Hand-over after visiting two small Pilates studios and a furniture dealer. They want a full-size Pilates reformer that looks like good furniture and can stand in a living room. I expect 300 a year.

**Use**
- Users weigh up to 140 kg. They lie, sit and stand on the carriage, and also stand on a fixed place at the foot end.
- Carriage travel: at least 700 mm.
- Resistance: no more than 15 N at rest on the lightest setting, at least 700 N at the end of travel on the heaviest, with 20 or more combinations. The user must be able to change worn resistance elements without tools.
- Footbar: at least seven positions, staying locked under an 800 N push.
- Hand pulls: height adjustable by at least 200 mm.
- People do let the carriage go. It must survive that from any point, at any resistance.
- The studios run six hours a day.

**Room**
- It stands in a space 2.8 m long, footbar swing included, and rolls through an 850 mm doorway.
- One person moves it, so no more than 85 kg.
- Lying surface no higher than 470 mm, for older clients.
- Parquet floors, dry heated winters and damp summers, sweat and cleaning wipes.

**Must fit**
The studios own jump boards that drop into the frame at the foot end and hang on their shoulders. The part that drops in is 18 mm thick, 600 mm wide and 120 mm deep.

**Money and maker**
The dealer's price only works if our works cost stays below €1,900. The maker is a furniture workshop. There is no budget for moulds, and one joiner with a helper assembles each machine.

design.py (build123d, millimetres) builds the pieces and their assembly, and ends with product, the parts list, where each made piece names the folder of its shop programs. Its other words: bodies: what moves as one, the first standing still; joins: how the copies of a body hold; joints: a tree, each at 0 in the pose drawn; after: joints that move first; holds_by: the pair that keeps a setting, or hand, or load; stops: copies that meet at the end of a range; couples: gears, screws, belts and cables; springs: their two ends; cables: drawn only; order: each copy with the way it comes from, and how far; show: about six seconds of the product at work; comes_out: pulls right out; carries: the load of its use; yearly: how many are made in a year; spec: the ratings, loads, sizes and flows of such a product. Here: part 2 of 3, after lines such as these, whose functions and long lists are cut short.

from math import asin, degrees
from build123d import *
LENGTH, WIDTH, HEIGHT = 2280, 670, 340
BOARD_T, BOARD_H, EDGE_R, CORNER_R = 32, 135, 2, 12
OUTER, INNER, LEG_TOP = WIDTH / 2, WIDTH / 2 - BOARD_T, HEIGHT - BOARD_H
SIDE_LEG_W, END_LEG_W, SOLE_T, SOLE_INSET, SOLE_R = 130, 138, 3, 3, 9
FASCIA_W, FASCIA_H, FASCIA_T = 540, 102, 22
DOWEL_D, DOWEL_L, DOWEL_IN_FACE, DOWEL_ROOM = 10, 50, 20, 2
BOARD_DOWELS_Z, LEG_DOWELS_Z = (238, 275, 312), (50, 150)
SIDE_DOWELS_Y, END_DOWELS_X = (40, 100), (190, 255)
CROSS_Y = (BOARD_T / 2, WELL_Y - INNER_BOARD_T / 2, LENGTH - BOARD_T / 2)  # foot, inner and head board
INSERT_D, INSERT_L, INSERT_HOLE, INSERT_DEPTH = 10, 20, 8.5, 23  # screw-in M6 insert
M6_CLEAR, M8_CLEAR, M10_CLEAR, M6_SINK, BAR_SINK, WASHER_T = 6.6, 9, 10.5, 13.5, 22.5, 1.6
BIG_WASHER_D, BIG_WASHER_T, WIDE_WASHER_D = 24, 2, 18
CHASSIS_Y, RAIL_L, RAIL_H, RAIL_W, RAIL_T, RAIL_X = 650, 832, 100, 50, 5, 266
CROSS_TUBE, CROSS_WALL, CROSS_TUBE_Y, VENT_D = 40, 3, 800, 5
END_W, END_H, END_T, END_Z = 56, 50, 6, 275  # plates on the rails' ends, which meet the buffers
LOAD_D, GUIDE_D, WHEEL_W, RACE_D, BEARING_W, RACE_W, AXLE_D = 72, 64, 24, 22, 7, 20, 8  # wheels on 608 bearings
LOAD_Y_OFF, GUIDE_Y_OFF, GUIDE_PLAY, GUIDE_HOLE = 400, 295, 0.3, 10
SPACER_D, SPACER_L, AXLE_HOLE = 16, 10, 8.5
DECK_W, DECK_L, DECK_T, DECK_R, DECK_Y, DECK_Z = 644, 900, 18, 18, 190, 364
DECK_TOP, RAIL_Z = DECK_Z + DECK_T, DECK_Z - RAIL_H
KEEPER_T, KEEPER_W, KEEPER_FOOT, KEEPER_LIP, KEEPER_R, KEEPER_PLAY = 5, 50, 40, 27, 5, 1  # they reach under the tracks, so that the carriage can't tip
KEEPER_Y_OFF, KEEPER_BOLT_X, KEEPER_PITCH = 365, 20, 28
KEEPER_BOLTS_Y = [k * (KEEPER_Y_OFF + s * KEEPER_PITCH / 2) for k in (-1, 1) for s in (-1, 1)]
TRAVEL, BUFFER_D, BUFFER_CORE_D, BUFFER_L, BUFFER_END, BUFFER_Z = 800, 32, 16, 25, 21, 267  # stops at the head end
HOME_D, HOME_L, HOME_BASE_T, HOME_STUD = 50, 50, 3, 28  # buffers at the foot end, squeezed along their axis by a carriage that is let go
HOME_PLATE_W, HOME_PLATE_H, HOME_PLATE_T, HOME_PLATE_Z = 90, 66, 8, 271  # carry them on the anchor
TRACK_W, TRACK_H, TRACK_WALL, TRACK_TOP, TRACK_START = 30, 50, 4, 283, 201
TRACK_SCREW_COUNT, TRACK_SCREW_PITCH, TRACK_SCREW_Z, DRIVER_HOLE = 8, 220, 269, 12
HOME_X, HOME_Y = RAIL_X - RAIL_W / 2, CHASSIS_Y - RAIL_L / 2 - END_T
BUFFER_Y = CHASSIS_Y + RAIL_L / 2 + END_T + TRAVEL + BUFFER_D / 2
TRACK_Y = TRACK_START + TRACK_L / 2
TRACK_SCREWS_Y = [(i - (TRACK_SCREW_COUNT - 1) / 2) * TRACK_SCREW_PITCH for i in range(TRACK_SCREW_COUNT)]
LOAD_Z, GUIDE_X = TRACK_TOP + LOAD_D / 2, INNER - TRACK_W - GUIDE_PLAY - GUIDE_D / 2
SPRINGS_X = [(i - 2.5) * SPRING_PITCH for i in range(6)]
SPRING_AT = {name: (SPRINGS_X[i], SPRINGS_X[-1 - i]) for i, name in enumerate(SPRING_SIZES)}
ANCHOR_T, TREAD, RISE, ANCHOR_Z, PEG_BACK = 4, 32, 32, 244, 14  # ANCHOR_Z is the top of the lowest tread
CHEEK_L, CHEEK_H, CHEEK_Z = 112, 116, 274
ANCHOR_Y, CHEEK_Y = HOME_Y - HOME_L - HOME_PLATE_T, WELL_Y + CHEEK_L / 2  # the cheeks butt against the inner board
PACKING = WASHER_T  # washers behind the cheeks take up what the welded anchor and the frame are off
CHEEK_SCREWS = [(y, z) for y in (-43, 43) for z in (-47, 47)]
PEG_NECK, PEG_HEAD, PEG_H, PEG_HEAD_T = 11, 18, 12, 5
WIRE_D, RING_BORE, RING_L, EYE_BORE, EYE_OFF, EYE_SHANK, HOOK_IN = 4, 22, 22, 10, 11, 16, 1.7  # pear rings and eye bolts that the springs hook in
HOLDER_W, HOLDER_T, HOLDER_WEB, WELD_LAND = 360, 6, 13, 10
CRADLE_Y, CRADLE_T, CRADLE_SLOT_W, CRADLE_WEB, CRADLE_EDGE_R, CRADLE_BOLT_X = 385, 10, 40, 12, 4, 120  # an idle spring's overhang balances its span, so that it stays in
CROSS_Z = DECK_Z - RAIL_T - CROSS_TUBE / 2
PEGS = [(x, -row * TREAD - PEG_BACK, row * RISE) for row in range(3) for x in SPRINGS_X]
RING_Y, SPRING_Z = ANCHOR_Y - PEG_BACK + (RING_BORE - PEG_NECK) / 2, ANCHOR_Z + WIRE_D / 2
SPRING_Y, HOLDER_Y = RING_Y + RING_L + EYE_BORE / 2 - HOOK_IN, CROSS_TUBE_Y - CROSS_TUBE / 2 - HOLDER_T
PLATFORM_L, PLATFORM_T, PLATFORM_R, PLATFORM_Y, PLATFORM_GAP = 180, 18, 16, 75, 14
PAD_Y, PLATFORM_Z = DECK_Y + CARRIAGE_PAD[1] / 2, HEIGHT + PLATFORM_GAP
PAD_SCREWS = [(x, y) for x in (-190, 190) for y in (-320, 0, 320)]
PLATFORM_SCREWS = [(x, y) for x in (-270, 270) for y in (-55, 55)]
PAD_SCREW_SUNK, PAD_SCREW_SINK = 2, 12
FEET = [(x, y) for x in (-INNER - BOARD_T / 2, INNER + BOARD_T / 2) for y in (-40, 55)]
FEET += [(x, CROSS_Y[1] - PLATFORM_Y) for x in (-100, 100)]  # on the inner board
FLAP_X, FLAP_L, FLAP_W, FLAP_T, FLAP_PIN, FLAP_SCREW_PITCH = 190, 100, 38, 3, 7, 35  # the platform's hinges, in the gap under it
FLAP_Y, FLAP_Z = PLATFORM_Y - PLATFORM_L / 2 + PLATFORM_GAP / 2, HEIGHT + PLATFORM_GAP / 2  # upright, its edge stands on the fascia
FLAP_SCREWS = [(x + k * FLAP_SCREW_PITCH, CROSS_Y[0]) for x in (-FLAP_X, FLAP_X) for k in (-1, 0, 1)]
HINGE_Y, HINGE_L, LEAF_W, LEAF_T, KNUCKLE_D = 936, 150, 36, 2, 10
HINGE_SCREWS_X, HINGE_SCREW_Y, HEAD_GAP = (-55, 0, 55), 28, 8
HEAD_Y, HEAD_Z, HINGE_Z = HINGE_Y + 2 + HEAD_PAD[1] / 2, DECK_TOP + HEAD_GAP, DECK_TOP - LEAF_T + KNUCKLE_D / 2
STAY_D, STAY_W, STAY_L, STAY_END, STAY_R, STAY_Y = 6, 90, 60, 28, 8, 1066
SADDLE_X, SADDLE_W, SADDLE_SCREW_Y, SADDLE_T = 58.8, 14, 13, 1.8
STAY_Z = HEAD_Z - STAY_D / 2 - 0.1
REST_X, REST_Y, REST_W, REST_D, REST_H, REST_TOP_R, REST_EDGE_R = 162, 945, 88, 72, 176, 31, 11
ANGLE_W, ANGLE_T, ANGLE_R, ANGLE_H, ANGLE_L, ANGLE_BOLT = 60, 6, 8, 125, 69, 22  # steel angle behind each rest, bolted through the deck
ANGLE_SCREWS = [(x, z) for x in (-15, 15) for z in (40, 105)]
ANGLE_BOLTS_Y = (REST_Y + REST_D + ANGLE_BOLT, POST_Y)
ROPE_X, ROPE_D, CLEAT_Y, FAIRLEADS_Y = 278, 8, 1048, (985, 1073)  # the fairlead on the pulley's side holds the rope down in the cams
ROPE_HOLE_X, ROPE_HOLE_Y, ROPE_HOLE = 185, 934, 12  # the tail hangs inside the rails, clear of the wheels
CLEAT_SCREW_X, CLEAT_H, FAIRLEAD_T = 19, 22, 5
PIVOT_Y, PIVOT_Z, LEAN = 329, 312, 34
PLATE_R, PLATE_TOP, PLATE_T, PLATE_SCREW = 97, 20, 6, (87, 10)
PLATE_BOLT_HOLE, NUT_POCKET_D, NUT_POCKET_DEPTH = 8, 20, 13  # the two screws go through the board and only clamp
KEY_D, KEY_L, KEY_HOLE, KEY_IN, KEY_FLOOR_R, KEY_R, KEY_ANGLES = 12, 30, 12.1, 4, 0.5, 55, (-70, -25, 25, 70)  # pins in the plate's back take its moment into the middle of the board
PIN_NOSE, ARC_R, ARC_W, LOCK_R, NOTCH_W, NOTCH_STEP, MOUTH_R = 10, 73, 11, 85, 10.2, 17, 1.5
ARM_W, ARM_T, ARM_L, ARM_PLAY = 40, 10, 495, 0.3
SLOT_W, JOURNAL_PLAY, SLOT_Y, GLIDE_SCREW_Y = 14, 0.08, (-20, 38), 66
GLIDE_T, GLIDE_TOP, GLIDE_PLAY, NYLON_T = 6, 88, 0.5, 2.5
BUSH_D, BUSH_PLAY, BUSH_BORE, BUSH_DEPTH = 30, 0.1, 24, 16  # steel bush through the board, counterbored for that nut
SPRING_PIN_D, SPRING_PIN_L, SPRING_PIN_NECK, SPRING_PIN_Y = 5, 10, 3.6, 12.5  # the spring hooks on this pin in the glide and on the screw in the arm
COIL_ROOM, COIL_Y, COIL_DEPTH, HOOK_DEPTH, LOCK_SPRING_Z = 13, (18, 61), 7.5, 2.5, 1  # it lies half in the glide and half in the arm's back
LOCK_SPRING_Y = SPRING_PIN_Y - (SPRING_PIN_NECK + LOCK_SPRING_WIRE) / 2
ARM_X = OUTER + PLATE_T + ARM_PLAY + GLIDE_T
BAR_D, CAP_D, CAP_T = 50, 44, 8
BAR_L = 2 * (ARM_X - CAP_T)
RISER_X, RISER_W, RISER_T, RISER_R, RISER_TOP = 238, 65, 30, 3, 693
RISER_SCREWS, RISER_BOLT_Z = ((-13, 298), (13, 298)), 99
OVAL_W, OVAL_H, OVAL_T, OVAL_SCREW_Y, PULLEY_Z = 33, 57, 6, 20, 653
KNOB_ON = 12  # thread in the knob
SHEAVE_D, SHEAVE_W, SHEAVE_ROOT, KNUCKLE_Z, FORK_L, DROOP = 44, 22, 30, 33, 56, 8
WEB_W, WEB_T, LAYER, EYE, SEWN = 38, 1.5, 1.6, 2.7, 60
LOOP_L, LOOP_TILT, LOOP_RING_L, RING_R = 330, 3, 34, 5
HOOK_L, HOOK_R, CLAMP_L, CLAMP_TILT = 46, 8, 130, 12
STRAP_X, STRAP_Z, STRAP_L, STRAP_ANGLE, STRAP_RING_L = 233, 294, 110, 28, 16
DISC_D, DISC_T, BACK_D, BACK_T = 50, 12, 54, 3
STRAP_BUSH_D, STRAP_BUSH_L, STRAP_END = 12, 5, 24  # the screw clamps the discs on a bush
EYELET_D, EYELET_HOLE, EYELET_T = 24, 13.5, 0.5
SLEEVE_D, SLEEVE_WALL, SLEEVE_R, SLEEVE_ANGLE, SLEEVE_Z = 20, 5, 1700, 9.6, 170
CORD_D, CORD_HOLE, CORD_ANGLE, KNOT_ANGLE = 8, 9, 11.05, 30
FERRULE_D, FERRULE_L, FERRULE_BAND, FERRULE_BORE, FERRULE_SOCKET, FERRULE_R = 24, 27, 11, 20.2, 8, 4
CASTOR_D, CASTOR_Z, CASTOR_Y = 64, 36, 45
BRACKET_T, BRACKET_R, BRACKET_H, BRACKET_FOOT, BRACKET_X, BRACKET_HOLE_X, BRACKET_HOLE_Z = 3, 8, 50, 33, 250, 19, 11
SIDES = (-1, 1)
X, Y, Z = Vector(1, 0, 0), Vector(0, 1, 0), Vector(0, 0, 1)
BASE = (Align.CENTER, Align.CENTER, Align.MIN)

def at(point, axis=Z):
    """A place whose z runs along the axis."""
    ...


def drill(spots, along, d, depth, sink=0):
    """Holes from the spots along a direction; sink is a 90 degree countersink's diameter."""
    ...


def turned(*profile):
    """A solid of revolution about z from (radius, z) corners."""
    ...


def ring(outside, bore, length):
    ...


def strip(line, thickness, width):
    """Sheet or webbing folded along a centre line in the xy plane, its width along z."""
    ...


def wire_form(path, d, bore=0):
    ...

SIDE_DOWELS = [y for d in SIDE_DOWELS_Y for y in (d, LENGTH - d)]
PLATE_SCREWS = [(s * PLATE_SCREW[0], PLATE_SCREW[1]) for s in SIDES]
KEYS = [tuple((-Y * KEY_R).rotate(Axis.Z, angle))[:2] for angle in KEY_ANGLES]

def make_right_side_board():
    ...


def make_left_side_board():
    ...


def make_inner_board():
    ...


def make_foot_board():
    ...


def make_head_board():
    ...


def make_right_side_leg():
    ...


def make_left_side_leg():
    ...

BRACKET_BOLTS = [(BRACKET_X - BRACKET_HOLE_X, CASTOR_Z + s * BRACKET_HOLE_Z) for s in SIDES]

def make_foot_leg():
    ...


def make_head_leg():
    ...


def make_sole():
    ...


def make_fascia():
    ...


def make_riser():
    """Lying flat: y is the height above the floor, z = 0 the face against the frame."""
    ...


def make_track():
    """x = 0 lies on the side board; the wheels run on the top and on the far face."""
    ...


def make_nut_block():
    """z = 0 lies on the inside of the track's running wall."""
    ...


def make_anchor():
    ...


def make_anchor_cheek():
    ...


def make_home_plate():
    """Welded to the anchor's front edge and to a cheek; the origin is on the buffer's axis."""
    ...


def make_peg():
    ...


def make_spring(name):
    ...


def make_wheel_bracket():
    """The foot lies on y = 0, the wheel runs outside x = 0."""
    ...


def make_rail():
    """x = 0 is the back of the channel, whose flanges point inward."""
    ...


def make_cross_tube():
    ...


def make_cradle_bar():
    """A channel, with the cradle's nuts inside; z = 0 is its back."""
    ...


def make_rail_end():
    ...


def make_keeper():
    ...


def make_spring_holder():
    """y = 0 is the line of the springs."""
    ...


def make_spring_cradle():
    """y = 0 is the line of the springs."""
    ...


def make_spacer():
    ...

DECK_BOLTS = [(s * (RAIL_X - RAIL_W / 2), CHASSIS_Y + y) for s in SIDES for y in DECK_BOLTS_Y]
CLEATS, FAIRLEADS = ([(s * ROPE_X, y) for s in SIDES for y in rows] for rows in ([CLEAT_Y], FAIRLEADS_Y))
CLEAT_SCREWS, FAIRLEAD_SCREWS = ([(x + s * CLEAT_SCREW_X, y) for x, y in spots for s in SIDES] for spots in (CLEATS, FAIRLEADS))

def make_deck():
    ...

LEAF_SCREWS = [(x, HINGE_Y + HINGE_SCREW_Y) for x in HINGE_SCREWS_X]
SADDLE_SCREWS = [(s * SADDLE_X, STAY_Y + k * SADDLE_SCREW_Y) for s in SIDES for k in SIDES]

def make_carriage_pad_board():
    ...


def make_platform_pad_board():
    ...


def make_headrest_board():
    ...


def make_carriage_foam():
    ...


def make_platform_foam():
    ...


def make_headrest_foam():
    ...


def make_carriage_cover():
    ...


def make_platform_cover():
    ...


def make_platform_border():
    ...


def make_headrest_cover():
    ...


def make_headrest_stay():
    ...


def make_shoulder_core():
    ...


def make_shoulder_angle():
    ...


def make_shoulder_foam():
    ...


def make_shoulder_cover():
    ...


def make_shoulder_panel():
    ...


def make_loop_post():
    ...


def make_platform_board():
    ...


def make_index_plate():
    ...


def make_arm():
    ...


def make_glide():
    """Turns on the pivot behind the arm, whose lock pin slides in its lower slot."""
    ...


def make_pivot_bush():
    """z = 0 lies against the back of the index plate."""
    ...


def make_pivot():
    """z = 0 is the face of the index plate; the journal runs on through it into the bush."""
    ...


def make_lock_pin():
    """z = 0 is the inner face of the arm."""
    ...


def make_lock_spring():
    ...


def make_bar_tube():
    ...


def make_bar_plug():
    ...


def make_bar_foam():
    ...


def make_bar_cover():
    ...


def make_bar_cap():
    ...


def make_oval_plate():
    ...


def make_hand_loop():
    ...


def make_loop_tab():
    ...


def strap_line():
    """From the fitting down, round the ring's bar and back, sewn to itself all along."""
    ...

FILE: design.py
def make_foot_strap():
    with BuildPart() as part:
        add(strip(strap_line(), WEB_T, WEB_W))
        with BuildSketch(Plane.YZ), Locations((STRAP_L - STRAP_END, 0)):
            SlotOverall(2 * STRAP_L, WEB_W)
        extrude(amount=2 * EYE, both=True, mode=Mode.INTERSECT)
        drill([(-EYE, 0, 0)], X, EYELET_HOLE, 2 * EYE)
    return part.part


def make_strap_disc():
    with BuildPart() as part:
        Cylinder(DISC_D / 2, DISC_T, align=BASE)
        fillet(edges().group_by(Axis.Z)[-1], EDGE_R)
        drill([(0, 0)], Z, M6_CLEAR, DISC_T)
    return part.part


def make_strap_washer():
    return ring(BACK_D, M6_CLEAR, BACK_T)

def sleeve_line(angle):
    with BuildLine() as line:
        CenterArc((0, SLEEVE_R), SLEEVE_R, 270 - angle / 2, angle)
    return line.wire()


def make_sleeve():
    return wire_form(sleeve_line(SLEEVE_ANGLE), SLEEVE_D, SLEEVE_D - 2 * SLEEVE_WALL)


def make_ferrule():
    """z = 0 is the floor of the socket that takes the sleeve."""
    with BuildPart() as part:
        Cylinder(SLEEVE_D / 2, FERRULE_L - FERRULE_SOCKET, align=BASE)
        fillet(edges().group_by(Axis.Z)[-1], FERRULE_R)
        with Locations((0, 0, -FERRULE_SOCKET)):
            Cylinder(FERRULE_D / 2, FERRULE_BAND, align=BASE)
        drill([(0, 0, -FERRULE_SOCKET)], Z, FERRULE_BORE, FERRULE_SOCKET)
        drill([(0, 0)], Z, CORD_HOLE, FERRULE_L)
    return part.part


# ---------------------------------------------------------------- bought parts
def screw(d, length, head, socket):
    """head: the (radius, z) corners of its outline, from the top down."""
    top = head[0][1]
    with BuildPart() as part:
        add(turned((0, top), *head, (d / 2, -length + 0.6), (d / 2 - 0.6, -length), (0, -length)))
        with BuildSketch(Plane.XY.offset(top)):
            RegularPolygon(socket / 2, 6, major_radius=False)
        extrude(amount=-0.35 * d, mode=Mode.SUBTRACT)
    return part.part


def make_button_screw(d, length):
    r, h = {4: 3.8, 6: 5.25, 8: 7}[d], 0.55 * d
    return screw(d, length, [(0.5 * r, h), (0.9 * r, 0.4 * h), (r, 0.15 * h), (r, 0), (d / 2, 0)], 0.625 * d)


def make_cap_screw(d, length):
    r = {6: 5, 10: 8}[d]
    return screw(d, length, [(0.9 * r, d), (r, 0.9 * d), (r, 0), (d / 2, 0)], 0.8 * d)


def make_countersunk_screw(d, length):
    return screw(d, length, [(1.12 * d, 0), (d / 2, -0.62 * d)], 0.6 * d)


def make_wood_screw(d, length):
    return turned((0, 0), (d, 0), (d / 2, -d / 2), (d / 2, 1.2 * d - length), (0.2, -length), (0, -length))


def make_coach_screw():
    with BuildPart() as part:
        add(turned((0, 0), (3, 0), (3, -25), (0.3, -30), (0, -30)))
        with BuildSketch():
            RegularPolygon(5, 6, major_radius=False)
        extrude(amount=4)
    return part.part


def make_lock_nut(d):
    flats, body, height = {6: (10, 5.2, 7), 8: (13, 6.8, 9.2), 10: (16, 8.4, 11.4)}[d]
    with BuildPart() as part:
        with BuildSketch():
            RegularPolygon(flats / 2, 6, major_radius=False)
        extrude(amount=body)
        Cylinder(0.45 * flats, height, align=BASE)
        drill([(0, 0)], Z, d, height)
    return part.part


def make_insert():
    return turned((3, 0), (3, -INSERT_L), (INSERT_D / 2, -INSERT_L), (INSERT_D / 2, 0))


def make_dowel_pin(d, length):
    return turned((0, 0), (0.4 * d, 0), (d / 2, 0.1 * d), (d / 2, length - 0.1 * d), (0.4 * d, length), (0, length))


def make_spring_pin():
    r, neck, z = SPRING_PIN_D / 2, SPRING_PIN_NECK / 2, GLIDE_T + ARM_PLAY / 2 + LOCK_SPRING_Z
    return turned((0, 0), (r, 0), (r, z - 1), (neck, z - 1), (neck, z + 1), (r, z + 1), (r, SPRING_PIN_L), (0, SPRING_PIN_L))


def make_home_stud():
    return turned((0, -HOME_STUD), (5, -HOME_STUD), (5, 0), (HOME_D / 2, 0), (HOME_D / 2, HOME_BASE_T), (0, HOME_BASE_T))


def make_eyelet():
    """As set, with its washer, through both layers."""
    half = [(EYELET_HOLE / 2, (LAYER + WEB_T) / 2), (EYELET_D / 2, (LAYER + WEB_T) / 2)]
    half += [(r, (LAYER + WEB_T) / 2 + EYELET_T) for r in (EYELET_D / 2, EYELET_HOLE / 2 - EYELET_T)]
    return turned(*half, *[(r, -z) for r, z in reversed(half)])


def make_pear_ring():
    """Its wide end drops over a peg."""
    taper = degrees(asin((RING_BORE - EYE_BORE) / 2 / RING_L))
    with BuildLine() as line:
        wide = CenterArc((0, 0), (RING_BORE + WIRE_D) / 2, 180 - taper, 180 + 2 * taper)
        narrow = CenterArc((0, RING_L), (EYE_BORE + WIRE_D) / 2, taper, 180 - 2 * taper)
        Line(wide @ 1, narrow @ 0)
        Line(narrow @ 1, wide @ 0)
    return wire_form(line.wire(), WIRE_D)


def make_eye_bolt():
    with BuildPart() as part:
        add(turned((0, -EYE_SHANK), (3, -EYE_SHANK), (3, 0), (6, 0), (6, 2), (2, 5), (0, 5)))
        with Locations((0, 0, EYE_OFF)):
            Torus((EYE_BORE + WIRE_D) / 2, WIRE_D / 2, rotation=(90, 0, 0))
    return part.part


def make_knob(d, thread):
    with BuildPart() as part:
        Cylinder(d / 4, 22, align=BASE)
        with BuildSketch(Plane.XY.offset(10)):
            Circle(d / 2)
            with PolarLocations(0.6 * d, 6):
                Circle(d / 6, mode=Mode.SUBTRACT)
        extrude(amount=12)
        drill([(0, 0)], Z, thread, 18)
    return part.part


def make_wheel(d, tread_r):
    with BuildPart() as part:
        Cylinder(d / 2, WHEEL_W)
        fillet(edges().filter_by(GeomType.CIRCLE), tread_r)
        for s in SIDES:
            drill([(0, 0, s * WHEEL_W / 2)], -s * Z, 0.62 * d, 2.5)
        Cylinder(RACE_D / 2 + 0.05, WHEEL_W, mode=Mode.SUBTRACT)
    return part.part


def make_race(bore, width):
    """Two bearings and the sleeve between them."""
    half = [(bore / 2, width / 2), (RACE_D / 2, width / 2), (RACE_D / 2, width / 2 - BEARING_W), (bore / 2 + 2, width / 2 - BEARING_W)]
    return turned(*half, *[(r, -z) for r, z in reversed(half)])


def leaf(way, reach, length, width, thickness, knuckle, bore, screws, screw_d):
    """About the pin; way -1 is the lower leaf with the outer knuckles, 1 the upper; reach is its way along y."""
    with BuildPart() as part:
        with Locations((0, reach * width / 2, way * (knuckle - thickness) / 2)):
            Box(length, width, thickness)
        with Locations(Plane.YZ):
            Cylinder(knuckle / 2 + 0.3, length, mode=Mode.SUBTRACT)
        for x in (0,) if way > 0 else (-length / 3, length / 3):
            with Locations((x, 0, 0)):
                Cylinder(knuckle / 2, length / 3 - 0.2, rotation=(0, 90, 0))
                with Locations((0, reach * knuckle / 2, way * (knuckle - thickness) / 2)):
                    Box(length / 3 - 0.2, knuckle, thickness)
        drill([(-length / 2, 0, 0)], X, bore, length)
        drill([(x, reach * y, way * (knuckle / 2 - thickness)) for x, y in screws], way * Z, screw_d + 0.2, thickness, sink=2 * screw_d)
    return part.part


def make_hinge_leaf(way):
    """The deck's leaf carries the pin."""
    part = leaf(way, way, HINGE_L, LEAF_W, LEAF_T, KNUCKLE_D, 4.8 if way < 0 else 5.1, [(x, HINGE_SCREW_Y) for x in HINGE_SCREWS_X], 4)
    return part + Cylinder(2.45, HINGE_L - 1, rotation=(0, 90, 0)) if way < 0 else part

def make_flap_leaf(way):
    screws = [(x - FLAP_X, y - FLAP_Y) for x, y in FLAP_SCREWS if x > 0]
    return leaf(way, 1, FLAP_L, FLAP_W, FLAP_T, PLATFORM_GAP, FLAP_PIN + 0.1 * (way > 0), screws, 5)


def make_flap_pin():
    return turned((0, -FLAP_L), (FLAP_PIN / 2, -FLAP_L), (FLAP_PIN / 2, 0), (6, 0), (5, 2), (0, 2))


def saddle(span, foot, gap, height, screw_d):
    """A strap over a rod or rope that runs along y, with a screw in each foot."""
    with BuildPart() as part:
        with BuildSketch():
            SlotCenterToCenter(2 * span, SADDLE_W)
        extrude(amount=foot)
        with BuildSketch(Plane.XZ):
            SlotOverall(2 * height, gap + 2 * SADDLE_T, rotation=90)
        extrude(amount=SADDLE_W / 2, both=True)
        with BuildSketch(Plane.XZ):
            SlotOverall(2 * (height - SADDLE_T), gap, rotation=90)
        extrude(amount=SADDLE_W, both=True, mode=Mode.SUBTRACT)
        split(bisect_by=Plane.XY)
        drill([(s * span, 0, foot) for s in SIDES], -Z, screw_d + 0.2, foot, sink=2 * screw_d)
    return part.part


def make_saddle():
    return saddle(SADDLE_SCREW_Y, LEAF_T, STAY_D + 0.2, HEAD_GAP, 4)


def make_fairlead():
    return saddle(CLEAT_SCREW_X, FAIRLEAD_T, ROPE_D + 8, CLEAT_H, 5)


def make_cleat():
    """Two sprung cams on a base pinch the rope between them."""
    with BuildPart() as part:
        with BuildSketch():
            SlotCenterToCenter(2 * CLEAT_SCREW_X, 32)
        extrude(amount=6)
        with Locations(*[(s * CLEAT_SCREW_X, 0) for s in SIDES]):
            Cylinder(CLEAT_SCREW_X - ROPE_D / 2, CLEAT_H, align=BASE)
        fillet(edges().group_by(Axis.Z)[-1], 2)
        drill([(s * CLEAT_SCREW_X, 0, CLEAT_H) for s in SIDES], -Z, 5.2, CLEAT_H, sink=10)
    return part.part


FORK = Location((0, 0, KNUCKLE_Z), (DROOP, 0, 0))
STUD_L = OVAL_T + RISER_T + BIG_WASHER_T + KNOB_ON

def make_pulley_block():
    """z = 0 seats on the oval plate; the stud runs back through the riser."""
    with BuildPart() as part:
        add(turned((0, -STUD_L), (3, -STUD_L), (3, 0), (10, 0), (10, 3), (6, 14), (6, KNUCKLE_Z), (0, KNUCKLE_Z)))
        with BuildSketch(Plane(FORK * Location(Plane.YZ))), Locations((0, FORK_L / 2)):
            SlotCenterToCenter(FORK_L, 15, rotation=90)
        extrude(amount=SHEAVE_W / 2 + 3, both=True)
        with Locations(FORK * Pos(0, 0, 9)):
            Box(SHEAVE_W + 1, 20, 2 * FORK_L, align=BASE, mode=Mode.SUBTRACT)
        with Locations(FORK * Rot(0, 90, 0), FORK * Pos(0, 0, FORK_L) * Rot(0, 90, 0)):
            Cylinder(4, SHEAVE_W + 10)
    return part.part


def make_sheave():
    with BuildPart() as part:
        Cylinder(SHEAVE_D / 2, SHEAVE_W)
        fillet(edges().filter_by(GeomType.CIRCLE), 2)
        with BuildSketch(Plane.XZ), Locations((SHEAVE_ROOT / 2 + 10, 0)):
            SlotOverall(20, ROPE_D + 3)
        revolve(axis=Axis.Z, mode=Mode.SUBTRACT)
        Cylinder(4.05, SHEAVE_W, mode=Mode.SUBTRACT)
    return part.part


def make_webbing_ring(length):
    """Its straight bar runs along z at the origin, its apex points to +y."""
    with BuildSketch(Plane.YZ) as outline:
        Polygon((RING_R, -WEB_W / 2), (length, 0), (RING_R, WEB_W / 2), align=None)
        offset(amount=RING_R)
    return wire_form(outline.sketch.wire(), WIRE_D)


SWIVEL = Location((0, HOOK_L, 0), (CLAMP_TILT - 90, 0, 0))  # z runs along the rope


def make_snap_hook():
    with BuildSketch() as outline, Locations((0, HOOK_L / 2)):
        SlotOverall(HOOK_L, 2 * HOOK_R, rotation=90)
    with BuildPart() as part:
        add(wire_form(outline.sketch.wire(), WIRE_D))
        with Locations(SWIVEL):
            Cylinder(ROPE_D / 2, 24, align=BASE)
    return part.part


def make_rope_clamp():
    with BuildPart() as part:
        add(turned((0, 6), (7, 6), (11, 10), (11, 22), (8, 28), (9, 0.6 * CLAMP_L), (7, CLAMP_L), (0, CLAMP_L)))
        with Locations((0, 6, 0.7 * CLAMP_L)):
            Box(16, 24, 36)
        drill([(0, 0)], Z, ROPE_D, CLAMP_L)
    return part.part


def make_cord():
    """Runs through the sleeve and is tied round a ring at each end."""
    with BuildPart() as part:
        add(SLEEVE * wire_form(sleeve_line(CORD_ANGLE), CORD_D))
        with Locations(*KNOTS):
            Torus((WIRE_D + CORD_D) / 2 - 0.1, CORD_D / 2 - 0.05)
    return part.part


# ---------------------------------------------------------------- places, left before right
def sides(x, y, z, out=1):
    """A place on each side, with z pointing outward, or inward if out is -1."""
    return [at((s * x, y, z), s * out * X) for s in SIDES]


def facing(x, y, z):
    """A place on each side for a piece drawn for the right one."""
    return [Location((s * x, y, z), (0, 0, 90 - 90 * s)) for s in SIDES]


def on(places, *offsets):
    return [place * Pos(*offset) for place in places for offset in offsets]


def up(places, z):
    return on(places, (0, 0, z))


def under(places, z):
    return [place * Rot(180, 0, 0) for place in up(places, z)]


def level(spots, z, axis=Z):
    return [at((x, y, z), axis) for x, y in spots]


def spot(place, x=0, y=0, z=0):
    return tuple((place * Pos(x, y, z)).position)


def heading(place, x=0, y=0, z=0):
    return tuple(Vector(spot(place, x, y, z)) - place.position)


SWING = Location((0, PIVOT_Y, PIVOT_Z), (LEAN, 0, 0))
PLATES, ARMS = sides(OUTER, PIVOT_Y, PIVOT_Z), [SWING * place for place in sides(ARM_X, 0, 0)]
BAR = SWING * at((-BAR_L / 2, 0, ARM_L), X)
CHEEKS = sides(INNER - PACKING, CHEEK_Y, CHEEK_Z, -1)
BUFFERS = sides(INNER - TRACK_W, BUFFER_Y, BUFFER_Z, -1)
HOMES = [at((s * HOME_X, HOME_Y - HOME_L, END_Z), Y) for s in SIDES]
CRADLE = at((0, CRADLE_Y, SPRING_Z), -Y) * Rot(0, 180, 0)
CRADLE_BOLTS = on([CRADLE], *[(s * CRADLE_BOLT_X, CROSS_Z - SPRING_Z, CRADLE_T) for s in SIDES])
PLATE_BOLTS = on(PLATES, *[(x, y, 0) for x, y in PLATE_SCREWS])
LOCK_SPRINGS = [place * at((0, LOCK_SPRING_Y, LOCK_SPRING_Z), Y) for place in ARMS]
FLAPS = [Pos(s * FLAP_X, FLAP_Y, FLAP_Z) for s in SIDES]
EYES = level([(x, HOLDER_Y) for x in SPRINGS_X], SPRING_Z, -Y)
PEG_SEATS = on([Pos(0, ANCHOR_Y, ANCHOR_Z)], *PEGS)
AXLES = [at((s * RAIL_X, CHASSIS_Y + k * LOAD_Y_OFF, LOAD_Z), s * X) for s in SIDES for k in SIDES]
AXLES += [at((s * GUIDE_X, CHASSIS_Y + k * GUIDE_Y_OFF, RAIL_Z), -Z) for s in SIDES for k in SIDES]
HUBS = up(AXLES, SPACER_L + RACE_W / 2)
KEEPERS = [at((s * RAIL_X, CHASSIS_Y + k * KEEPER_Y_OFF, RAIL_Z), -Y) * Rot(0, 90 - 90 * s, 0) for s in SIDES for k in SIDES]
KEEPER_BOLTS = [(s * (RAIL_X - KEEPER_BOLT_X), CHASSIS_Y + y) for s in SIDES for y in KEEPER_BOLTS_Y]
CASTOR_W = WHEEL_W + 4
CASTORS = sides(BRACKET_X + CASTOR_W / 2, -CASTOR_Y, CASTOR_Z)
BRACKET_SEATS = [at((s * x, 0, z), -Y) for s in SIDES for x, z in BRACKET_BOLTS]
RISERS = [at((s * RISER_X, LENGTH, 0), -Y) for s in SIDES]
OVALS = on(RISERS, (0, PULLEY_Z, 0))
SHEAVES = [place * FORK * Pos(0, 0, FORK_L) for place in up(OVALS, OVAL_T)]
RESTS = [Pos(s * REST_X, REST_Y, DECK_TOP) for s in SIDES]
ANGLE_BOLTS, POSTS = ([Pos(s * REST_X, y, DECK_TOP) for s in SIDES] for y in ANGLE_BOLTS_Y)
LOOPS = [place * Rot(LOOP_TILT, 0, 0) * Pos(0, 0, WEB_W / 2) for place in RESTS]
HOOKS = on(LOOPS, (0, LOOP_L + LOOP_RING_L + RING_R - WIRE_D - 0.6, 0))
CLAMPS = [place * SWIVEL for place in HOOKS]
FITTINGS = [at((s * STRAP_X, -FASCIA_T, STRAP_Z), -Y) for s in SIDES]
STRAP_OFF = BACK_T + DISC_T + STRAP_BUSH_L / 2
STRAPS = [place * Pos(0, 0, STRAP_OFF) * Rot(0, 0, 180 - s * STRAP_ANGLE) * Rot(0, 90, 0) for s, place in zip(SIDES, FITTINGS)]
SLEEVE = at((0, -FASCIA_T - STRAP_OFF, SLEEVE_Z), -Y)
KNOTS = [place * Pos(0, STRAP_L + STRAP_RING_L, 0) * Rot(s * KNOT_ANGLE, 0, 0) * Pos(0, RING_R, 0) for s, place in zip(SIDES, STRAPS)]
FERRULES = [SLEEVE * Pos(0, SLEEVE_R) * Rot(0, 0, s * SLEEVE_ANGLE / 2) * at((0, -SLEEVE_R, 0), s * X) for s in SIDES]
PAD, PLATFORM, HEADREST = Pos(0, PAD_Y, DECK_TOP), Pos(0, PLATFORM_Y, PLATFORM_Z), Pos(0, HEAD_Y, HEAD_Z)
PLATFORM_TOP = PLATFORM * Pos(0, 0, PLATFORM_T)

INSERTS = up(FITTINGS, -FASCIA_T) + on(RISERS, *RISER_SCREWS, (0, RISER_BOLT_Z))
DOWELS = [at((s * (INNER + DOWEL_IN_FACE), y, z), -s * X) for s in SIDES for y in CROSS_Y for z in BOARD_DOWELS_Z]
DOWELS += [at((s * (INNER + DOWEL_IN_FACE), y, z), -s * X) for s in SIDES for y in CROSS_Y[::2] for z in LEG_DOWELS_Z]
DOWELS += level([(s * (INNER + BOARD_T / 2), y) for s in SIDES for y in sorted(SIDE_DOWELS)], LEG_TOP - DOWEL_L / 2)
DOWELS += level([(s * x, y) for s in SIDES for y in CROSS_Y[::2] for x in END_DOWELS_X], LEG_TOP - DOWEL_L / 2)


def copies(places, piece):
    return [place * piece for place in places]


if __name__ == "__main__":
    washer6, washer8, big_washer = ring(12, 6.4, WASHER_T), ring(16, 8.4, WASHER_T), ring(BIG_WASHER_D, M6_CLEAR, BIG_WASHER_T)
    wide_washer6, wide_washer8 = ring(WIDE_WASHER_D, 6.4, WASHER_T), ring(BIG_WASHER_D, 8.4, BIG_WASHER_T)
    nut6, screw4x16, screw4x25, screw5x30 = make_lock_nut(6), make_wood_screw(4, 16), make_wood_screw(4, 25), make_wood_screw(5, 30)
    assembly = Compound(children=[
        Pos(-OUTER, 0, 0) * make_left_side_board(),  # Left side board-1
        Pos(OUTER, 0, 0) * make_right_side_board(),  # Right side board-1
        Pos(0, CROSS_Y[0], 0) * make_foot_board(),  # Foot board-1
        Pos(0, CROSS_Y[1], 0) * make_inner_board(),  # Inner board-1
        Pos(0, CROSS_Y[2], 0) * make_head_board(),  # Head board-1
        *copies([Pos(-OUTER, 0, 0), Location((OUTER, LENGTH, 0), (0, 0, 180))], make_left_side_leg()),  # Left side leg
        *copies([Pos(OUTER, 0, 0), Location((-OUTER, LENGTH, 0), (0, 0, 180))], make_right_side_leg()),  # Right side leg
        *copies(facing(INNER, CROSS_Y[0], 0), make_foot_leg()),  # Foot leg
        *copies(facing(INNER, CROSS_Y[2], 0), make_head_leg()),  # Head leg
        *copies(DOWELS, ring(DOWEL_D - 0.08, 0, DOWEL_L)),  # Dowel
        *copies([Location((s * OUTER, k * LENGTH, SOLE_T / 2), (180 * k, 90 + 90 * s, 0)) for s in SIDES for k in (0, 1)], make_sole()),  # Sole
        *copies(INSERTS, make_insert()),  # Insert
        Pos(0, 0, 0) * make_fascia(),  # Fascia-1
        *copies(facing(INNER, TRACK_Y, 0), make_track()),  # Track
        *copies(on(sides(INNER - TRACK_WALL, TRACK_Y, TRACK_SCREW_Z, -1), *[(y, 0, 0) for y in TRACK_SCREWS_Y]), screw5x30),  # Track screw
        *copies(up(BUFFERS, -TRACK_WALL), make_nut_block()),  # Nut block
        *copies(up(BUFFERS, 1), ring(BUFFER_D, BUFFER_CORE_D, BUFFER_L - 2)),  # Buffer
        *copies(BUFFERS, ring(BUFFER_CORE_D, 10.1, BUFFER_L)),  # Buffer core
        *copies(up(BUFFERS, BUFFER_L), make_cap_screw(10, 45)),  # Buffer screw
        Pos(0, ANCHOR_Y, ANCHOR_Z) * make_anchor(),  # Anchor-1
        *copies([at((s * HOME_X, ANCHOR_Y + HOME_PLATE_T / 2, END_Z), -Y) * Rot(0, 90 - 90 * s, 0) for s in SIDES], make_home_plate()),  # Home plate
        *copies(HOMES, make_home_stud()),  # Home stud
        *copies(up(HOMES, HOME_BASE_T), ring(HOME_D, 0, HOME_L - HOME_BASE_T)),  # Home buffer
        *copies(CHEEKS, make_anchor_cheek()),  # Anchor cheek
        *copies(on(CHEEKS, *[(y, z, -PACKING) for y, z in CHEEK_SCREWS]), washer6),  # Packing washer
        *copies(on(CHEEKS, *[(y, z, ANCHOR_T) for y, z in CHEEK_SCREWS]), make_coach_screw()),  # Anchor screw
        *copies(PEG_SEATS, make_peg()),  # Peg
        *copies(up(PEG_SEATS, PEG_H), make_countersunk_screw(6, 25)),  # Peg screw
        *copies(under(PEG_SEATS, -ANCHOR_T), nut6),  # Peg nut
        *copies([Pos(x, RING_Y, SPRING_Z) for x in SPRINGS_X], make_pear_ring()),  # Spring ring
        *copies([at((x, SPRING_Y, SPRING_Z), Y) * Rot(0, 0, 90) for x in SPRING_AT["Light spring"]], make_spring("Light spring")),  # Light spring
        *copies([at((x, SPRING_Y, SPRING_Z), Y) * Rot(0, 0, 90) for x in SPRING_AT["Medium spring"]], make_spring("Medium spring")),  # Medium spring
        *copies([at((x, SPRING_Y, SPRING_Z), Y) * Rot(0, 0, 90) for x in SPRING_AT["Heavy spring"]], make_spring("Heavy spring")),  # Heavy spring
        *copies([Location((s * BRACKET_X, 0, CASTOR_Z), (180, 90 - 90 * s, 0)) for s in SIDES], make_wheel_bracket()),  # Wheel bracket
        *copies(up(BRACKET_SEATS, BRACKET_T), make_button_screw(6, 45)),  # Bracket bolt
        *copies(under(BRACKET_SEATS, -BOARD_T), wide_washer6),  # Bracket washer
        *copies(under(BRACKET_SEATS, -BOARD_T - WASHER_T), nut6),  # Bracket nut
        *copies(CASTORS, make_wheel(CASTOR_D, 5)),  # Transport wheel
        *copies(CASTORS, make_race(6.05, CASTOR_W)),  # Transport wheel race
        *copies(up(CASTORS, CASTOR_W / 2), make_button_screw(6, 40)),  # Transport axle
        *copies(under(CASTORS, -CASTOR_W / 2 - BRACKET_T), nut6),  # Transport axle nut
        *copies(facing(-RAIL_X, CHASSIS_Y, 0)[::-1], make_rail()),  # Rail
        *copies(level([(s * (RAIL_X - RAIL_W / 2), CHASSIS_Y + k * (RAIL_L + END_T) / 2) for s in SIDES for k in SIDES], END_Z, Y), make_rail_end()),  # Rail end
        at((0, CRADLE_Y, CROSS_Z), -Y) * make_cradle_bar(),  # Cradle bar-1

        Pos(0, CROSS_TUBE_Y, CROSS_Z) * make_cross_tube(),  # Cross tube-1
        at((0, HOLDER_Y + HOLDER_T, SPRING_Z), -Y) * make_spring_holder(),  # Spring holder-1
        CRADLE * make_spring_cradle(),  # Spring cradle-1
        *copies(CRADLE_BOLTS, wide_washer6),  # Cradle washer
        *copies(up(CRADLE_BOLTS, WASHER_T), make_button_screw(6, 25)),  # Cradle bolt
        *copies(under(CRADLE_BOLTS, -CRADLE_T - CROSS_WALL), nut6),  # Cradle nut
        *copies(EYES, make_eye_bolt()),  # Spring eye
        *copies(under(EYES, -HOLDER_T), nut6),  # Eye nut
        *copies(AXLES, make_spacer()),  # Spacer
        *copies(HUBS[:4], make_wheel(LOAD_D, 7)),  # Load wheel
        *copies(HUBS[:4], make_race(AXLE_D + 0.05, RACE_W)),  # Load wheel race
        *copies(HUBS[4:], make_wheel(GUIDE_D, 7)),  # Guide wheel
        *copies(HUBS[4:], make_race(AXLE_D + 0.05, RACE_W)),  # Guide wheel race
        *copies(up(HUBS, RACE_W / 2), make_button_screw(AXLE_D, 50)),  # Axle bolt
        *copies(under(AXLES, -RAIL_T), washer8),  # Axle washer
        *copies(under(AXLES, -RAIL_T - WASHER_T), make_lock_nut(AXLE_D)),  # Axle nut
        *copies(KEEPERS, make_keeper()),  # Keeper
        *copies(level(KEEPER_BOLTS, RAIL_Z - KEEPER_T, -Z), make_button_screw(6, 20)),  # Keeper bolt
        *copies(level(KEEPER_BOLTS, RAIL_Z + RAIL_T), nut6),  # Keeper nut
        Pos(0, 0, DECK_Z) * make_deck(),  # Deck-1
        *copies(level(DECK_BOLTS, DECK_TOP), make_countersunk_screw(6, 35)),  # Deck bolt
        *copies(level(DECK_BOLTS, DECK_Z - RAIL_T, -Z), nut6),  # Deck nut
        PAD * make_carriage_pad_board(),  # Carriage pad board-1
        PAD * make_carriage_foam(),  # Carriage foam-1
        PAD * make_carriage_cover(),  # Carriage cover-1
        *copies(under(on([PAD], *PAD_SCREWS) + on([PLATFORM_TOP], *PLATFORM_SCREWS), PAD_SCREW_SUNK - DECK_T), screw4x25),  # Pad screw
        HEADREST * make_headrest_board(),  # Headrest board-1
        HEADREST * make_headrest_foam(),  # Headrest foam-1
        HEADREST * make_headrest_cover(),  # Headrest cover-1

        Pos(0, HINGE_Y, HINGE_Z) * make_hinge_leaf(-1),  # Deck leaf-1
        Pos(0, HINGE_Y, HINGE_Z) * make_hinge_leaf(1),  # Headrest leaf-1
        *copies(level([(x, HINGE_Y - HINGE_SCREW_Y) for x in HINGE_SCREWS_X], DECK_TOP), screw4x16),  # Hinge screw
        *copies(level(LEAF_SCREWS + SADDLE_SCREWS, HEAD_Z - LEAF_T, -Z), screw4x16),  # Headrest screw
        Pos(0, STAY_Y, STAY_Z) * make_headrest_stay(),  # Headrest stay-1
        *copies([Location((s * SADDLE_X, STAY_Y, HEAD_Z), (180, 0, 90)) for s in SIDES], make_saddle()),  # Saddle
        *copies(RESTS, make_shoulder_core()),  # Shoulder core
        *copies(RESTS, make_shoulder_foam()),  # Shoulder foam
        *copies(RESTS, make_shoulder_cover()),  # Shoulder cover
        *copies([place * turn for place in RESTS for turn in (Location((0, REST_D, 0), (0, 0, 180)), Location())], make_shoulder_panel()),  # Shoulder panel
        *copies(RESTS, make_shoulder_angle()),  # Shoulder angle
        *copies([place * at((x, REST_D + ANGLE_T, z), Y) for place in RESTS for x, z in ANGLE_SCREWS], make_wood_screw(5, 35)),  # Shoulder screw
        *copies(up(ANGLE_BOLTS, ANGLE_T), make_button_screw(8, 40)),  # Shoulder bolt
        *copies(under(ANGLE_BOLTS + POSTS, -DECK_T), wide_washer8),  # Deck washer
        *copies(under(ANGLE_BOLTS, -DECK_T - BIG_WASHER_T), make_lock_nut(8)),  # Shoulder nut
        *copies(up(POSTS, ANGLE_T), make_loop_post()),  # Loop post
        *copies(under(POSTS, -DECK_T - BIG_WASHER_T), make_button_screw(8, 40)),  # Post screw
        *copies(level(CLEATS, DECK_TOP), make_cleat()),  # Cam cleat
        *copies(level(CLEAT_SCREWS, DECK_TOP + CLEAT_H), make_wood_screw(5, 35)),  # Cleat screw
        *copies(level(FAIRLEADS, DECK_TOP), make_fairlead()),  # Fairlead
        *copies(level(FAIRLEAD_SCREWS, DECK_TOP + FAIRLEAD_T), make_wood_screw(5, 20)),  # Fairlead screw
        *copies(LOOPS, make_hand_loop()),  # Hand loop
        *copies(on(LOOPS, (0, LOOP_L, 0)), make_loop_tab()),  # Loop tab
        *copies(on(LOOPS, (0, LOOP_L, 0)), make_webbing_ring(LOOP_RING_L)),  # Loop ring
        *copies(HOOKS, make_snap_hook()),  # Snap hook
        *copies(CLAMPS, make_rope_clamp()),  # Rope clamp
        PLATFORM * make_platform_board(),  # Platform board-1
        *copies(FLAPS, make_flap_leaf(-1)),  # Frame leaf
        *copies(FLAPS, make_flap_leaf(1)),  # Platform leaf
        *copies(sides(FLAP_X + FLAP_L / 2, FLAP_Y, FLAP_Z), make_flap_pin()),  # Hinge pin
        *copies(level(FLAP_SCREWS, HEIGHT + FLAP_T), screw5x30),  # Frame leaf screw
        *copies(level(FLAP_SCREWS, PLATFORM_Z - FLAP_T, -Z), make_wood_screw(5, 20)),  # Platform leaf screw
        *copies(on([PLATFORM], *FEET), turned((0, 0), (0, -PLATFORM_GAP), (10.5, -PLATFORM_GAP), (12.5, 0))),  # Platform foot
        PLATFORM_TOP * make_platform_pad_board(),  # Platform pad board-1
        PLATFORM_TOP * make_platform_foam(),  # Platform foam-1
        PLATFORM_TOP * make_platform_cover(),  # Platform cover-1
        PLATFORM_TOP * make_platform_border(),  # Platform border-1
        *copies(PLATES, make_index_plate()),  # Index plate
        *copies(on(PLATES, *[(x, y, KEY_IN - KEY_L) for x, y in KEYS]), make_dowel_pin(KEY_D, KEY_L)),  # Plate pin
        *copies(up(PLATE_BOLTS, PLATE_T), make_countersunk_screw(6, 35)),  # Plate screw
        *copies(under(PLATE_BOLTS, NUT_POCKET_DEPTH - BOARD_T), wide_washer6),  # Plate washer
        *copies(under(PLATE_BOLTS, NUT_POCKET_DEPTH - BOARD_T - WASHER_T), nut6),  # Plate nut
        *copies(PLATES, make_pivot_bush()),  # Pivot bush
        *copies(up(PLATES, PLATE_T), make_pivot()),  # Pivot
        *copies(under(PLATES, BUSH_DEPTH - BOARD_T), ring(20, 10.5, 2)),  # Pivot washer
        *copies(under(PLATES, BUSH_DEPTH - BOARD_T - 2), make_lock_nut(10)),  # Pivot nut
        *copies(up(ARMS, ARM_T + ARM_PLAY), ring(28, 15, NYLON_T)),  # Nylon washer
        *copies(ARMS, make_arm()),  # Arm
        *copies(up(ARMS, -GLIDE_T - ARM_PLAY / 2), make_glide()),  # Glide
        *copies(on(ARMS, (0, GLIDE_SCREW_Y, ARM_T + WASHER_T)), make_cap_screw(6, 16)),  # Glide screw
        *copies(on(ARMS, (0, -LOCK_R, 0)), make_lock_pin()),  # Lock pin
        *copies(on(ARMS, (0, -LOCK_R, ARM_T), (0, GLIDE_SCREW_Y, ARM_T)), washer6),  # Arm washer
        *copies(on(ARMS, (0, -LOCK_R, ARM_T + WASHER_T)), make_button_screw(6, 10)),  # Lock pin screw
        *copies(LOCK_SPRINGS, make_lock_spring()),  # Lock spring
        *copies(on(ARMS, (0, SPRING_PIN_Y, -GLIDE_T - ARM_PLAY / 2)), make_spring_pin()),  # Spring pin
        BAR * make_bar_tube(),  # Bar tube-1
        *copies(up([BAR], 0) + under([BAR], BAR_L), make_bar_plug()),  # Bar plug
        BAR * make_bar_foam(),  # Bar foam-1
        BAR * make_bar_cover(),  # Bar cover-1
        *copies(on(ARMS, (0, ARM_L, -CAP_T)), make_bar_cap()),  # Bar cap
        *copies(on(ARMS, (0, ARM_L, ARM_T)), make_countersunk_screw(10, 40)),  # Bar screw
        *copies(RISERS, make_riser()),  # Riser
        *copies(on(RISERS, *[(x, z, BOARD_T) for x, z in RISER_SCREWS]), wide_washer6),  # Riser screw washer
        *copies(on(RISERS, *[(x, z, BOARD_T + WASHER_T) for x, z in RISER_SCREWS]), make_button_screw(6, 50)),  # Riser screw
        *copies(on(RISERS, (0, RISER_BOLT_Z, BOARD_T)), big_washer),  # Riser washer
        *copies(on(RISERS, (0, RISER_BOLT_Z, BOARD_T + BIG_WASHER_T)), make_button_screw(6, 50)),  # Riser bolt
        *copies(OVALS, make_oval_plate()),  # Oval plate
        *copies(on(OVALS, *[(0, s * OVAL_SCREW_Y, OVAL_T) for s in SIDES]), make_button_screw(4, 12)),  # Guide screw
        *copies(up(OVALS, OVAL_T), make_pulley_block()),  # Pulley block
        *copies([place * Rot(0, 90, 0) for place in SHEAVES], make_sheave()),  # Sheave
        *copies(under(OVALS, -RISER_T), big_washer),  # Pulley washer
        *copies(under(OVALS, -RISER_T - BIG_WASHER_T), make_knob(36, 6)),  # Pulley knob
        *copies(FITTINGS, make_strap_washer()),  # Strap washer
        *copies(under(FITTINGS, BACK_T + DISC_T) + up(FITTINGS, BACK_T + DISC_T + STRAP_BUSH_L), make_strap_disc()),  # Strap disc
        *copies(up(FITTINGS, BACK_T + DISC_T), ring(STRAP_BUSH_D, 6.4, STRAP_BUSH_L)),  # Strap bush
        *copies(up(FITTINGS, BACK_T + 2 * DISC_T + STRAP_BUSH_L), make_button_screw(6, 70)),  # Strap screw
        *copies(up(FITTINGS, STRAP_OFF), make_eyelet()),  # Eyelet
        *copies(STRAPS, make_foot_strap()),  # Foot strap
        *copies(on(STRAPS, (0, STRAP_L, 0)), make_webbing_ring(STRAP_RING_L)),  # Strap ring
        Pos(0, 0, 0) * make_cord(),  # Strap cord-1
        SLEEVE * make_sleeve(),  # Sleeve-1
        *copies(FERRULES, make_ferrule()),  # Ferrule
    ])


# ---------------------------------------------------------------- product
def names(piece, *numbers):
    """names("Peg", 3) is the first three, names("Peg", 4, 6) the next three."""
    first, last = (1, *numbers)[-2:]
    return [f"{piece}-{i}" for i in range(first, last + 1)]


def made(material, finish, *pieces):
    return {p: {"folder": p.lower().replace(" ", "_"), "material": material, "finish": finish} for p in pieces}


def bought(name, *pieces, **more):
    return {p: {"bought": name, **more} for p in pieces}


def thread(d, pitch, start, end, male=True):
    return {"male": male, "d": d, "pitch": pitch, "from": [0, 0, start], "to": [0, 0, end]}


def put(what, way, travel=60):
    return {"put": [what] if isinstance(what, str) else what, "from": list(way), "travel": travel}


def put_by(what, *moves):
    return {"put": what, "path": [list(move) for move in moves]}


def put_sides(piece, count, out=1, travel=60):
    """The left half of the copies, then the right half, from outside or, if out is -1, from inside."""
    return [put(names(piece, count // 2), -out * X, travel), put(names(piece, count // 2 + 1, count), out * X, travel)]


def tie(copy, how):
    return {"put": [copy], "in_place": how}


def group(name, first, *steps):
    return {"group": name, "steps": [put(first, Z), *steps]}


def upholster(name, board, *more):
    return group(name, board, put(f"{name} foam-1", Z), put(f"{name} cover-1", Z), *more)


def fit_wheel(i):
    """Washer and nut go into the rail's channel from below."""
    wheel, way, inward = WHEELS[i - 1], AXES[i - 1], -X * AXLES[i - 1].position.X / RAIL_X
    return [put(f"Spacer-{i}", way), put([wheel, wheel.replace("-", " race-")], way), put(f"Axle bolt-{i}", way),
            *[put_by([f"{piece}-{i}"], -25 * way, 80 * inward, -150 * Z) for piece in ("Axle washer", "Axle nut")]]


def pairs(join, *couples):
    return [[f"{a}-{i}", f"{b}-{i}", join] for a, b in couples for i in (1, 2)]


def hinge(name, parent, place, axis, **more):
    return {"name": name, "type": "hinge", "on": parent, "moves": name, "at": spot(place), "axis": list(axis), **more}

def rope(i, s):
    """From the clamp over the sheave, through fairlead, cleat and fairlead, and down the deck."""
    clamp, sheave, pulley, r, x, z = CLAMPS[i], SHEAVES[i], f"pulley {i + 1}", (SHEAVE_ROOT + ROPE_D) / 2, s * ROPE_X, DECK_TOP + 14
    return {"d": ROPE_D, "finish": "black fabric", "through": [
        [f"loop {i + 1}", spot(clamp, z=CLAMP_L - 10), heading(clamp, z=1)],
        [pulley, spot(sheave, 0, 0.96 * r, 0.28 * r), (0, 1, 0.35)], [pulley, spot(sheave, 0, 0, -r), (0, 0, -1)], [pulley, spot(sheave, 0, -0.96 * r, -0.28 * r), (0, -1, -0.36)],
        ["carriage", (x, FAIRLEADS_Y[1], z), (0, -1, -0.1)], ["carriage", (x, FAIRLEADS_Y[0], z), (0, -1, 0)],
        ["carriage", (s * (REST_X + REST_W / 2 + ROPE_D), ROPE_HOLE_Y, z - 4), (-s, 0, 0)],
        *[["carriage", (s * ROPE_HOLE_X, ROPE_HOLE_Y, height), (0, 0, -1)] for height in (DECK_TOP - 4, LOAD_Z)]]}


CREAM, BLACK, STEEL = "#e9dfc9 plastic", "black paint", "stainless steel"
SIDE_BOARDS, END_BOARDS = ["Left side board-1", "Right side board-1"], ["Foot board-1", "Head board-1"]
CROSS_BOARDS = ["Foot board-1", "Inner board-1", "Head board-1"]
SIDE_LEGS = ["Left side leg-1", "Right side leg-2", "Right side leg-1", "Left side leg-2"]  # left foot, left head, right foot, right head
END_LEGS = ["Foot leg-1", "Head leg-1", "Foot leg-2", "Head leg-2"]
DOWELLED = [(side, cross) for side in SIDE_BOARDS for cross in CROSS_BOARDS for _ in BOARD_DOWELS_Z]
DOWELLED += [legs for legs in zip(SIDE_LEGS, END_LEGS) for _ in LEG_DOWELS_Z]
UNDER_BOARDS = [(leg, SIDE_BOARDS[k // 2]) for k, leg in enumerate(SIDE_LEGS) for _ in SIDE_DOWELS_Y]
UNDER_BOARDS += [(leg, END_BOARDS[k % 2]) for k, leg in enumerate(END_LEGS) for _ in END_DOWELS_X]
DOWELLED += UNDER_BOARDS
SPRINGS = {f"{name}-{i + 1}": x for name, places in SPRING_AT.items() for i, x in enumerate(places)}
WHEELS = names("Load wheel", 4) + names("Guide wheel", 4)
AXES = [place.z_axis.direction for place in AXLES]
ALONG_ARM = heading(SWING, z=1)
ON_CARRIAGE = {
    "Keeper": 4, "Keeper bolt": 8, "Keeper nut": 8, "Rail end": 4, "Cradle bar": 1, "Spring cradle": 1, "Cradle washer": 2, "Cradle bolt": 2, "Cradle nut": 2,
    "Rail": 2, "Cross tube": 1, "Spring holder": 1, "Spring eye": 6, "Eye nut": 6, "Spacer": 8, "Load wheel race": 4, "Guide wheel race": 4, "Axle bolt": 8, "Axle washer": 8, "Axle nut": 8,
    "Deck": 1, "Deck bolt": 6, "Deck nut": 6, "Carriage pad board": 1, "Carriage foam": 1, "Carriage cover": 1, "Pad screw": 6, "Deck leaf": 1, "Hinge screw": 3,
    "Shoulder core": 2, "Shoulder foam": 2, "Shoulder cover": 2, "Shoulder panel": 4, "Shoulder angle": 2, "Shoulder screw": 8, "Shoulder bolt": 2, "Shoulder nut": 2,
    "Deck washer": 4, "Loop post": 2, "Post screw": 2, "Cam cleat": 2, "Cleat screw": 4, "Fairlead": 4, "Fairlead screw": 8}
ON_FOOTBAR = {"Arm": 2, "Glide screw": 2, "Lock pin": 2, "Arm washer": 4, "Lock pin screw": 2, "Bar tube": 1, "Bar plug": 2, "Bar foam": 1, "Bar cover": 1, "Bar cap": 2, "Bar screw": 2}
ON_HEADREST = {"Headrest board": 1, "Headrest foam": 1, "Headrest cover": 1, "Headrest leaf": 1, "Headrest screw": 7, "Saddle": 2}
ON_PLATFORM = {"Platform board": 1, "Platform leaf": 2, "Platform leaf screw": 6, "Platform foot": len(FEET), "Platform pad board": 1, "Platform foam": 1, "Platform cover": 1, "Platform border": 1}


def body(counts):
    return [copy for piece, count in counts.items() for copy in names(piece, count)]


product = {
    "name": "Walnut Pilates reformer",
    "yearly": 300,
    "pieces": {
        **made("walnut", "walnut", "Left side board", "Right side board", "Foot board", "Inner board", "Head board", "Left side leg", "Right side leg",
               "Foot leg", "Head leg", "Fascia", "Riser", "Platform board"),
        **made("plywood", "walnut", "Deck"),  # birch plywood faced and edged with walnut veneer
        **made("plywood", "plywood", "Carriage pad board", "Platform pad board", "Headrest board"),
        **made("beech", "beech", "Shoulder core"),
        **made("foam", "grey foam", "Carriage foam", "Platform foam", "Headrest foam", "Shoulder foam", "Bar foam"),  # firm EVA
        **made("leather", CREAM, "Carriage cover", "Platform cover", "Platform border", "Headrest cover", "Shoulder cover", "Shoulder panel", "Bar cover"),  # PU on a knitted back
        **made("fabric", "black fabric", "Hand loop", "Loop tab", "Foot strap"),  # nylon webbing
        **made("rubber", "black rubber", "Sole", "Sleeve"),  # the sleeve is a straight hose that sags on its cord
        **made("aluminium 6063-T6", "dark grey aluminium", "Track"),
        **made("aluminium 6063-T6", BLACK, "Rail", "Cross tube", "Cradle bar"),
        **made("aluminium 5052-H32", BLACK, "Spring holder", "Rail end"),
        **made("aluminium 6061-T6", "aluminium", "Spacer", "Nut block"),
        **made("aluminium 6061-T6", BLACK, "Loop post", "Strap disc"),
        **made("mild steel S235", BLACK, "Anchor", "Anchor cheek", "Home plate", "Shoulder angle", "Wheel bracket", "Keeper"),
        **made("free-cutting steel 11SMnPb30", "zinc steel", "Pivot bush"),
        **made("free-cutting steel 11SMnPb30", "nickel", "Peg"),
        **made("alloy steel 42CrMo4", "nickel", "Pivot", "Lock pin"),
        **made("stainless steel 420", STEEL, "Index plate"),

        **made("ABS", "black plastic", "Ferrule"),
        **made("acetal (POM)", "light grey plastic", "Glide"),
        **made("acetal (POM)", "black plastic", "Spring cradle"),
        **made("stainless steel 304", STEEL, "Arm", "Bar tube", "Bar plug", "Bar cap", "Oval plate", "Strap washer", "Headrest stay"),
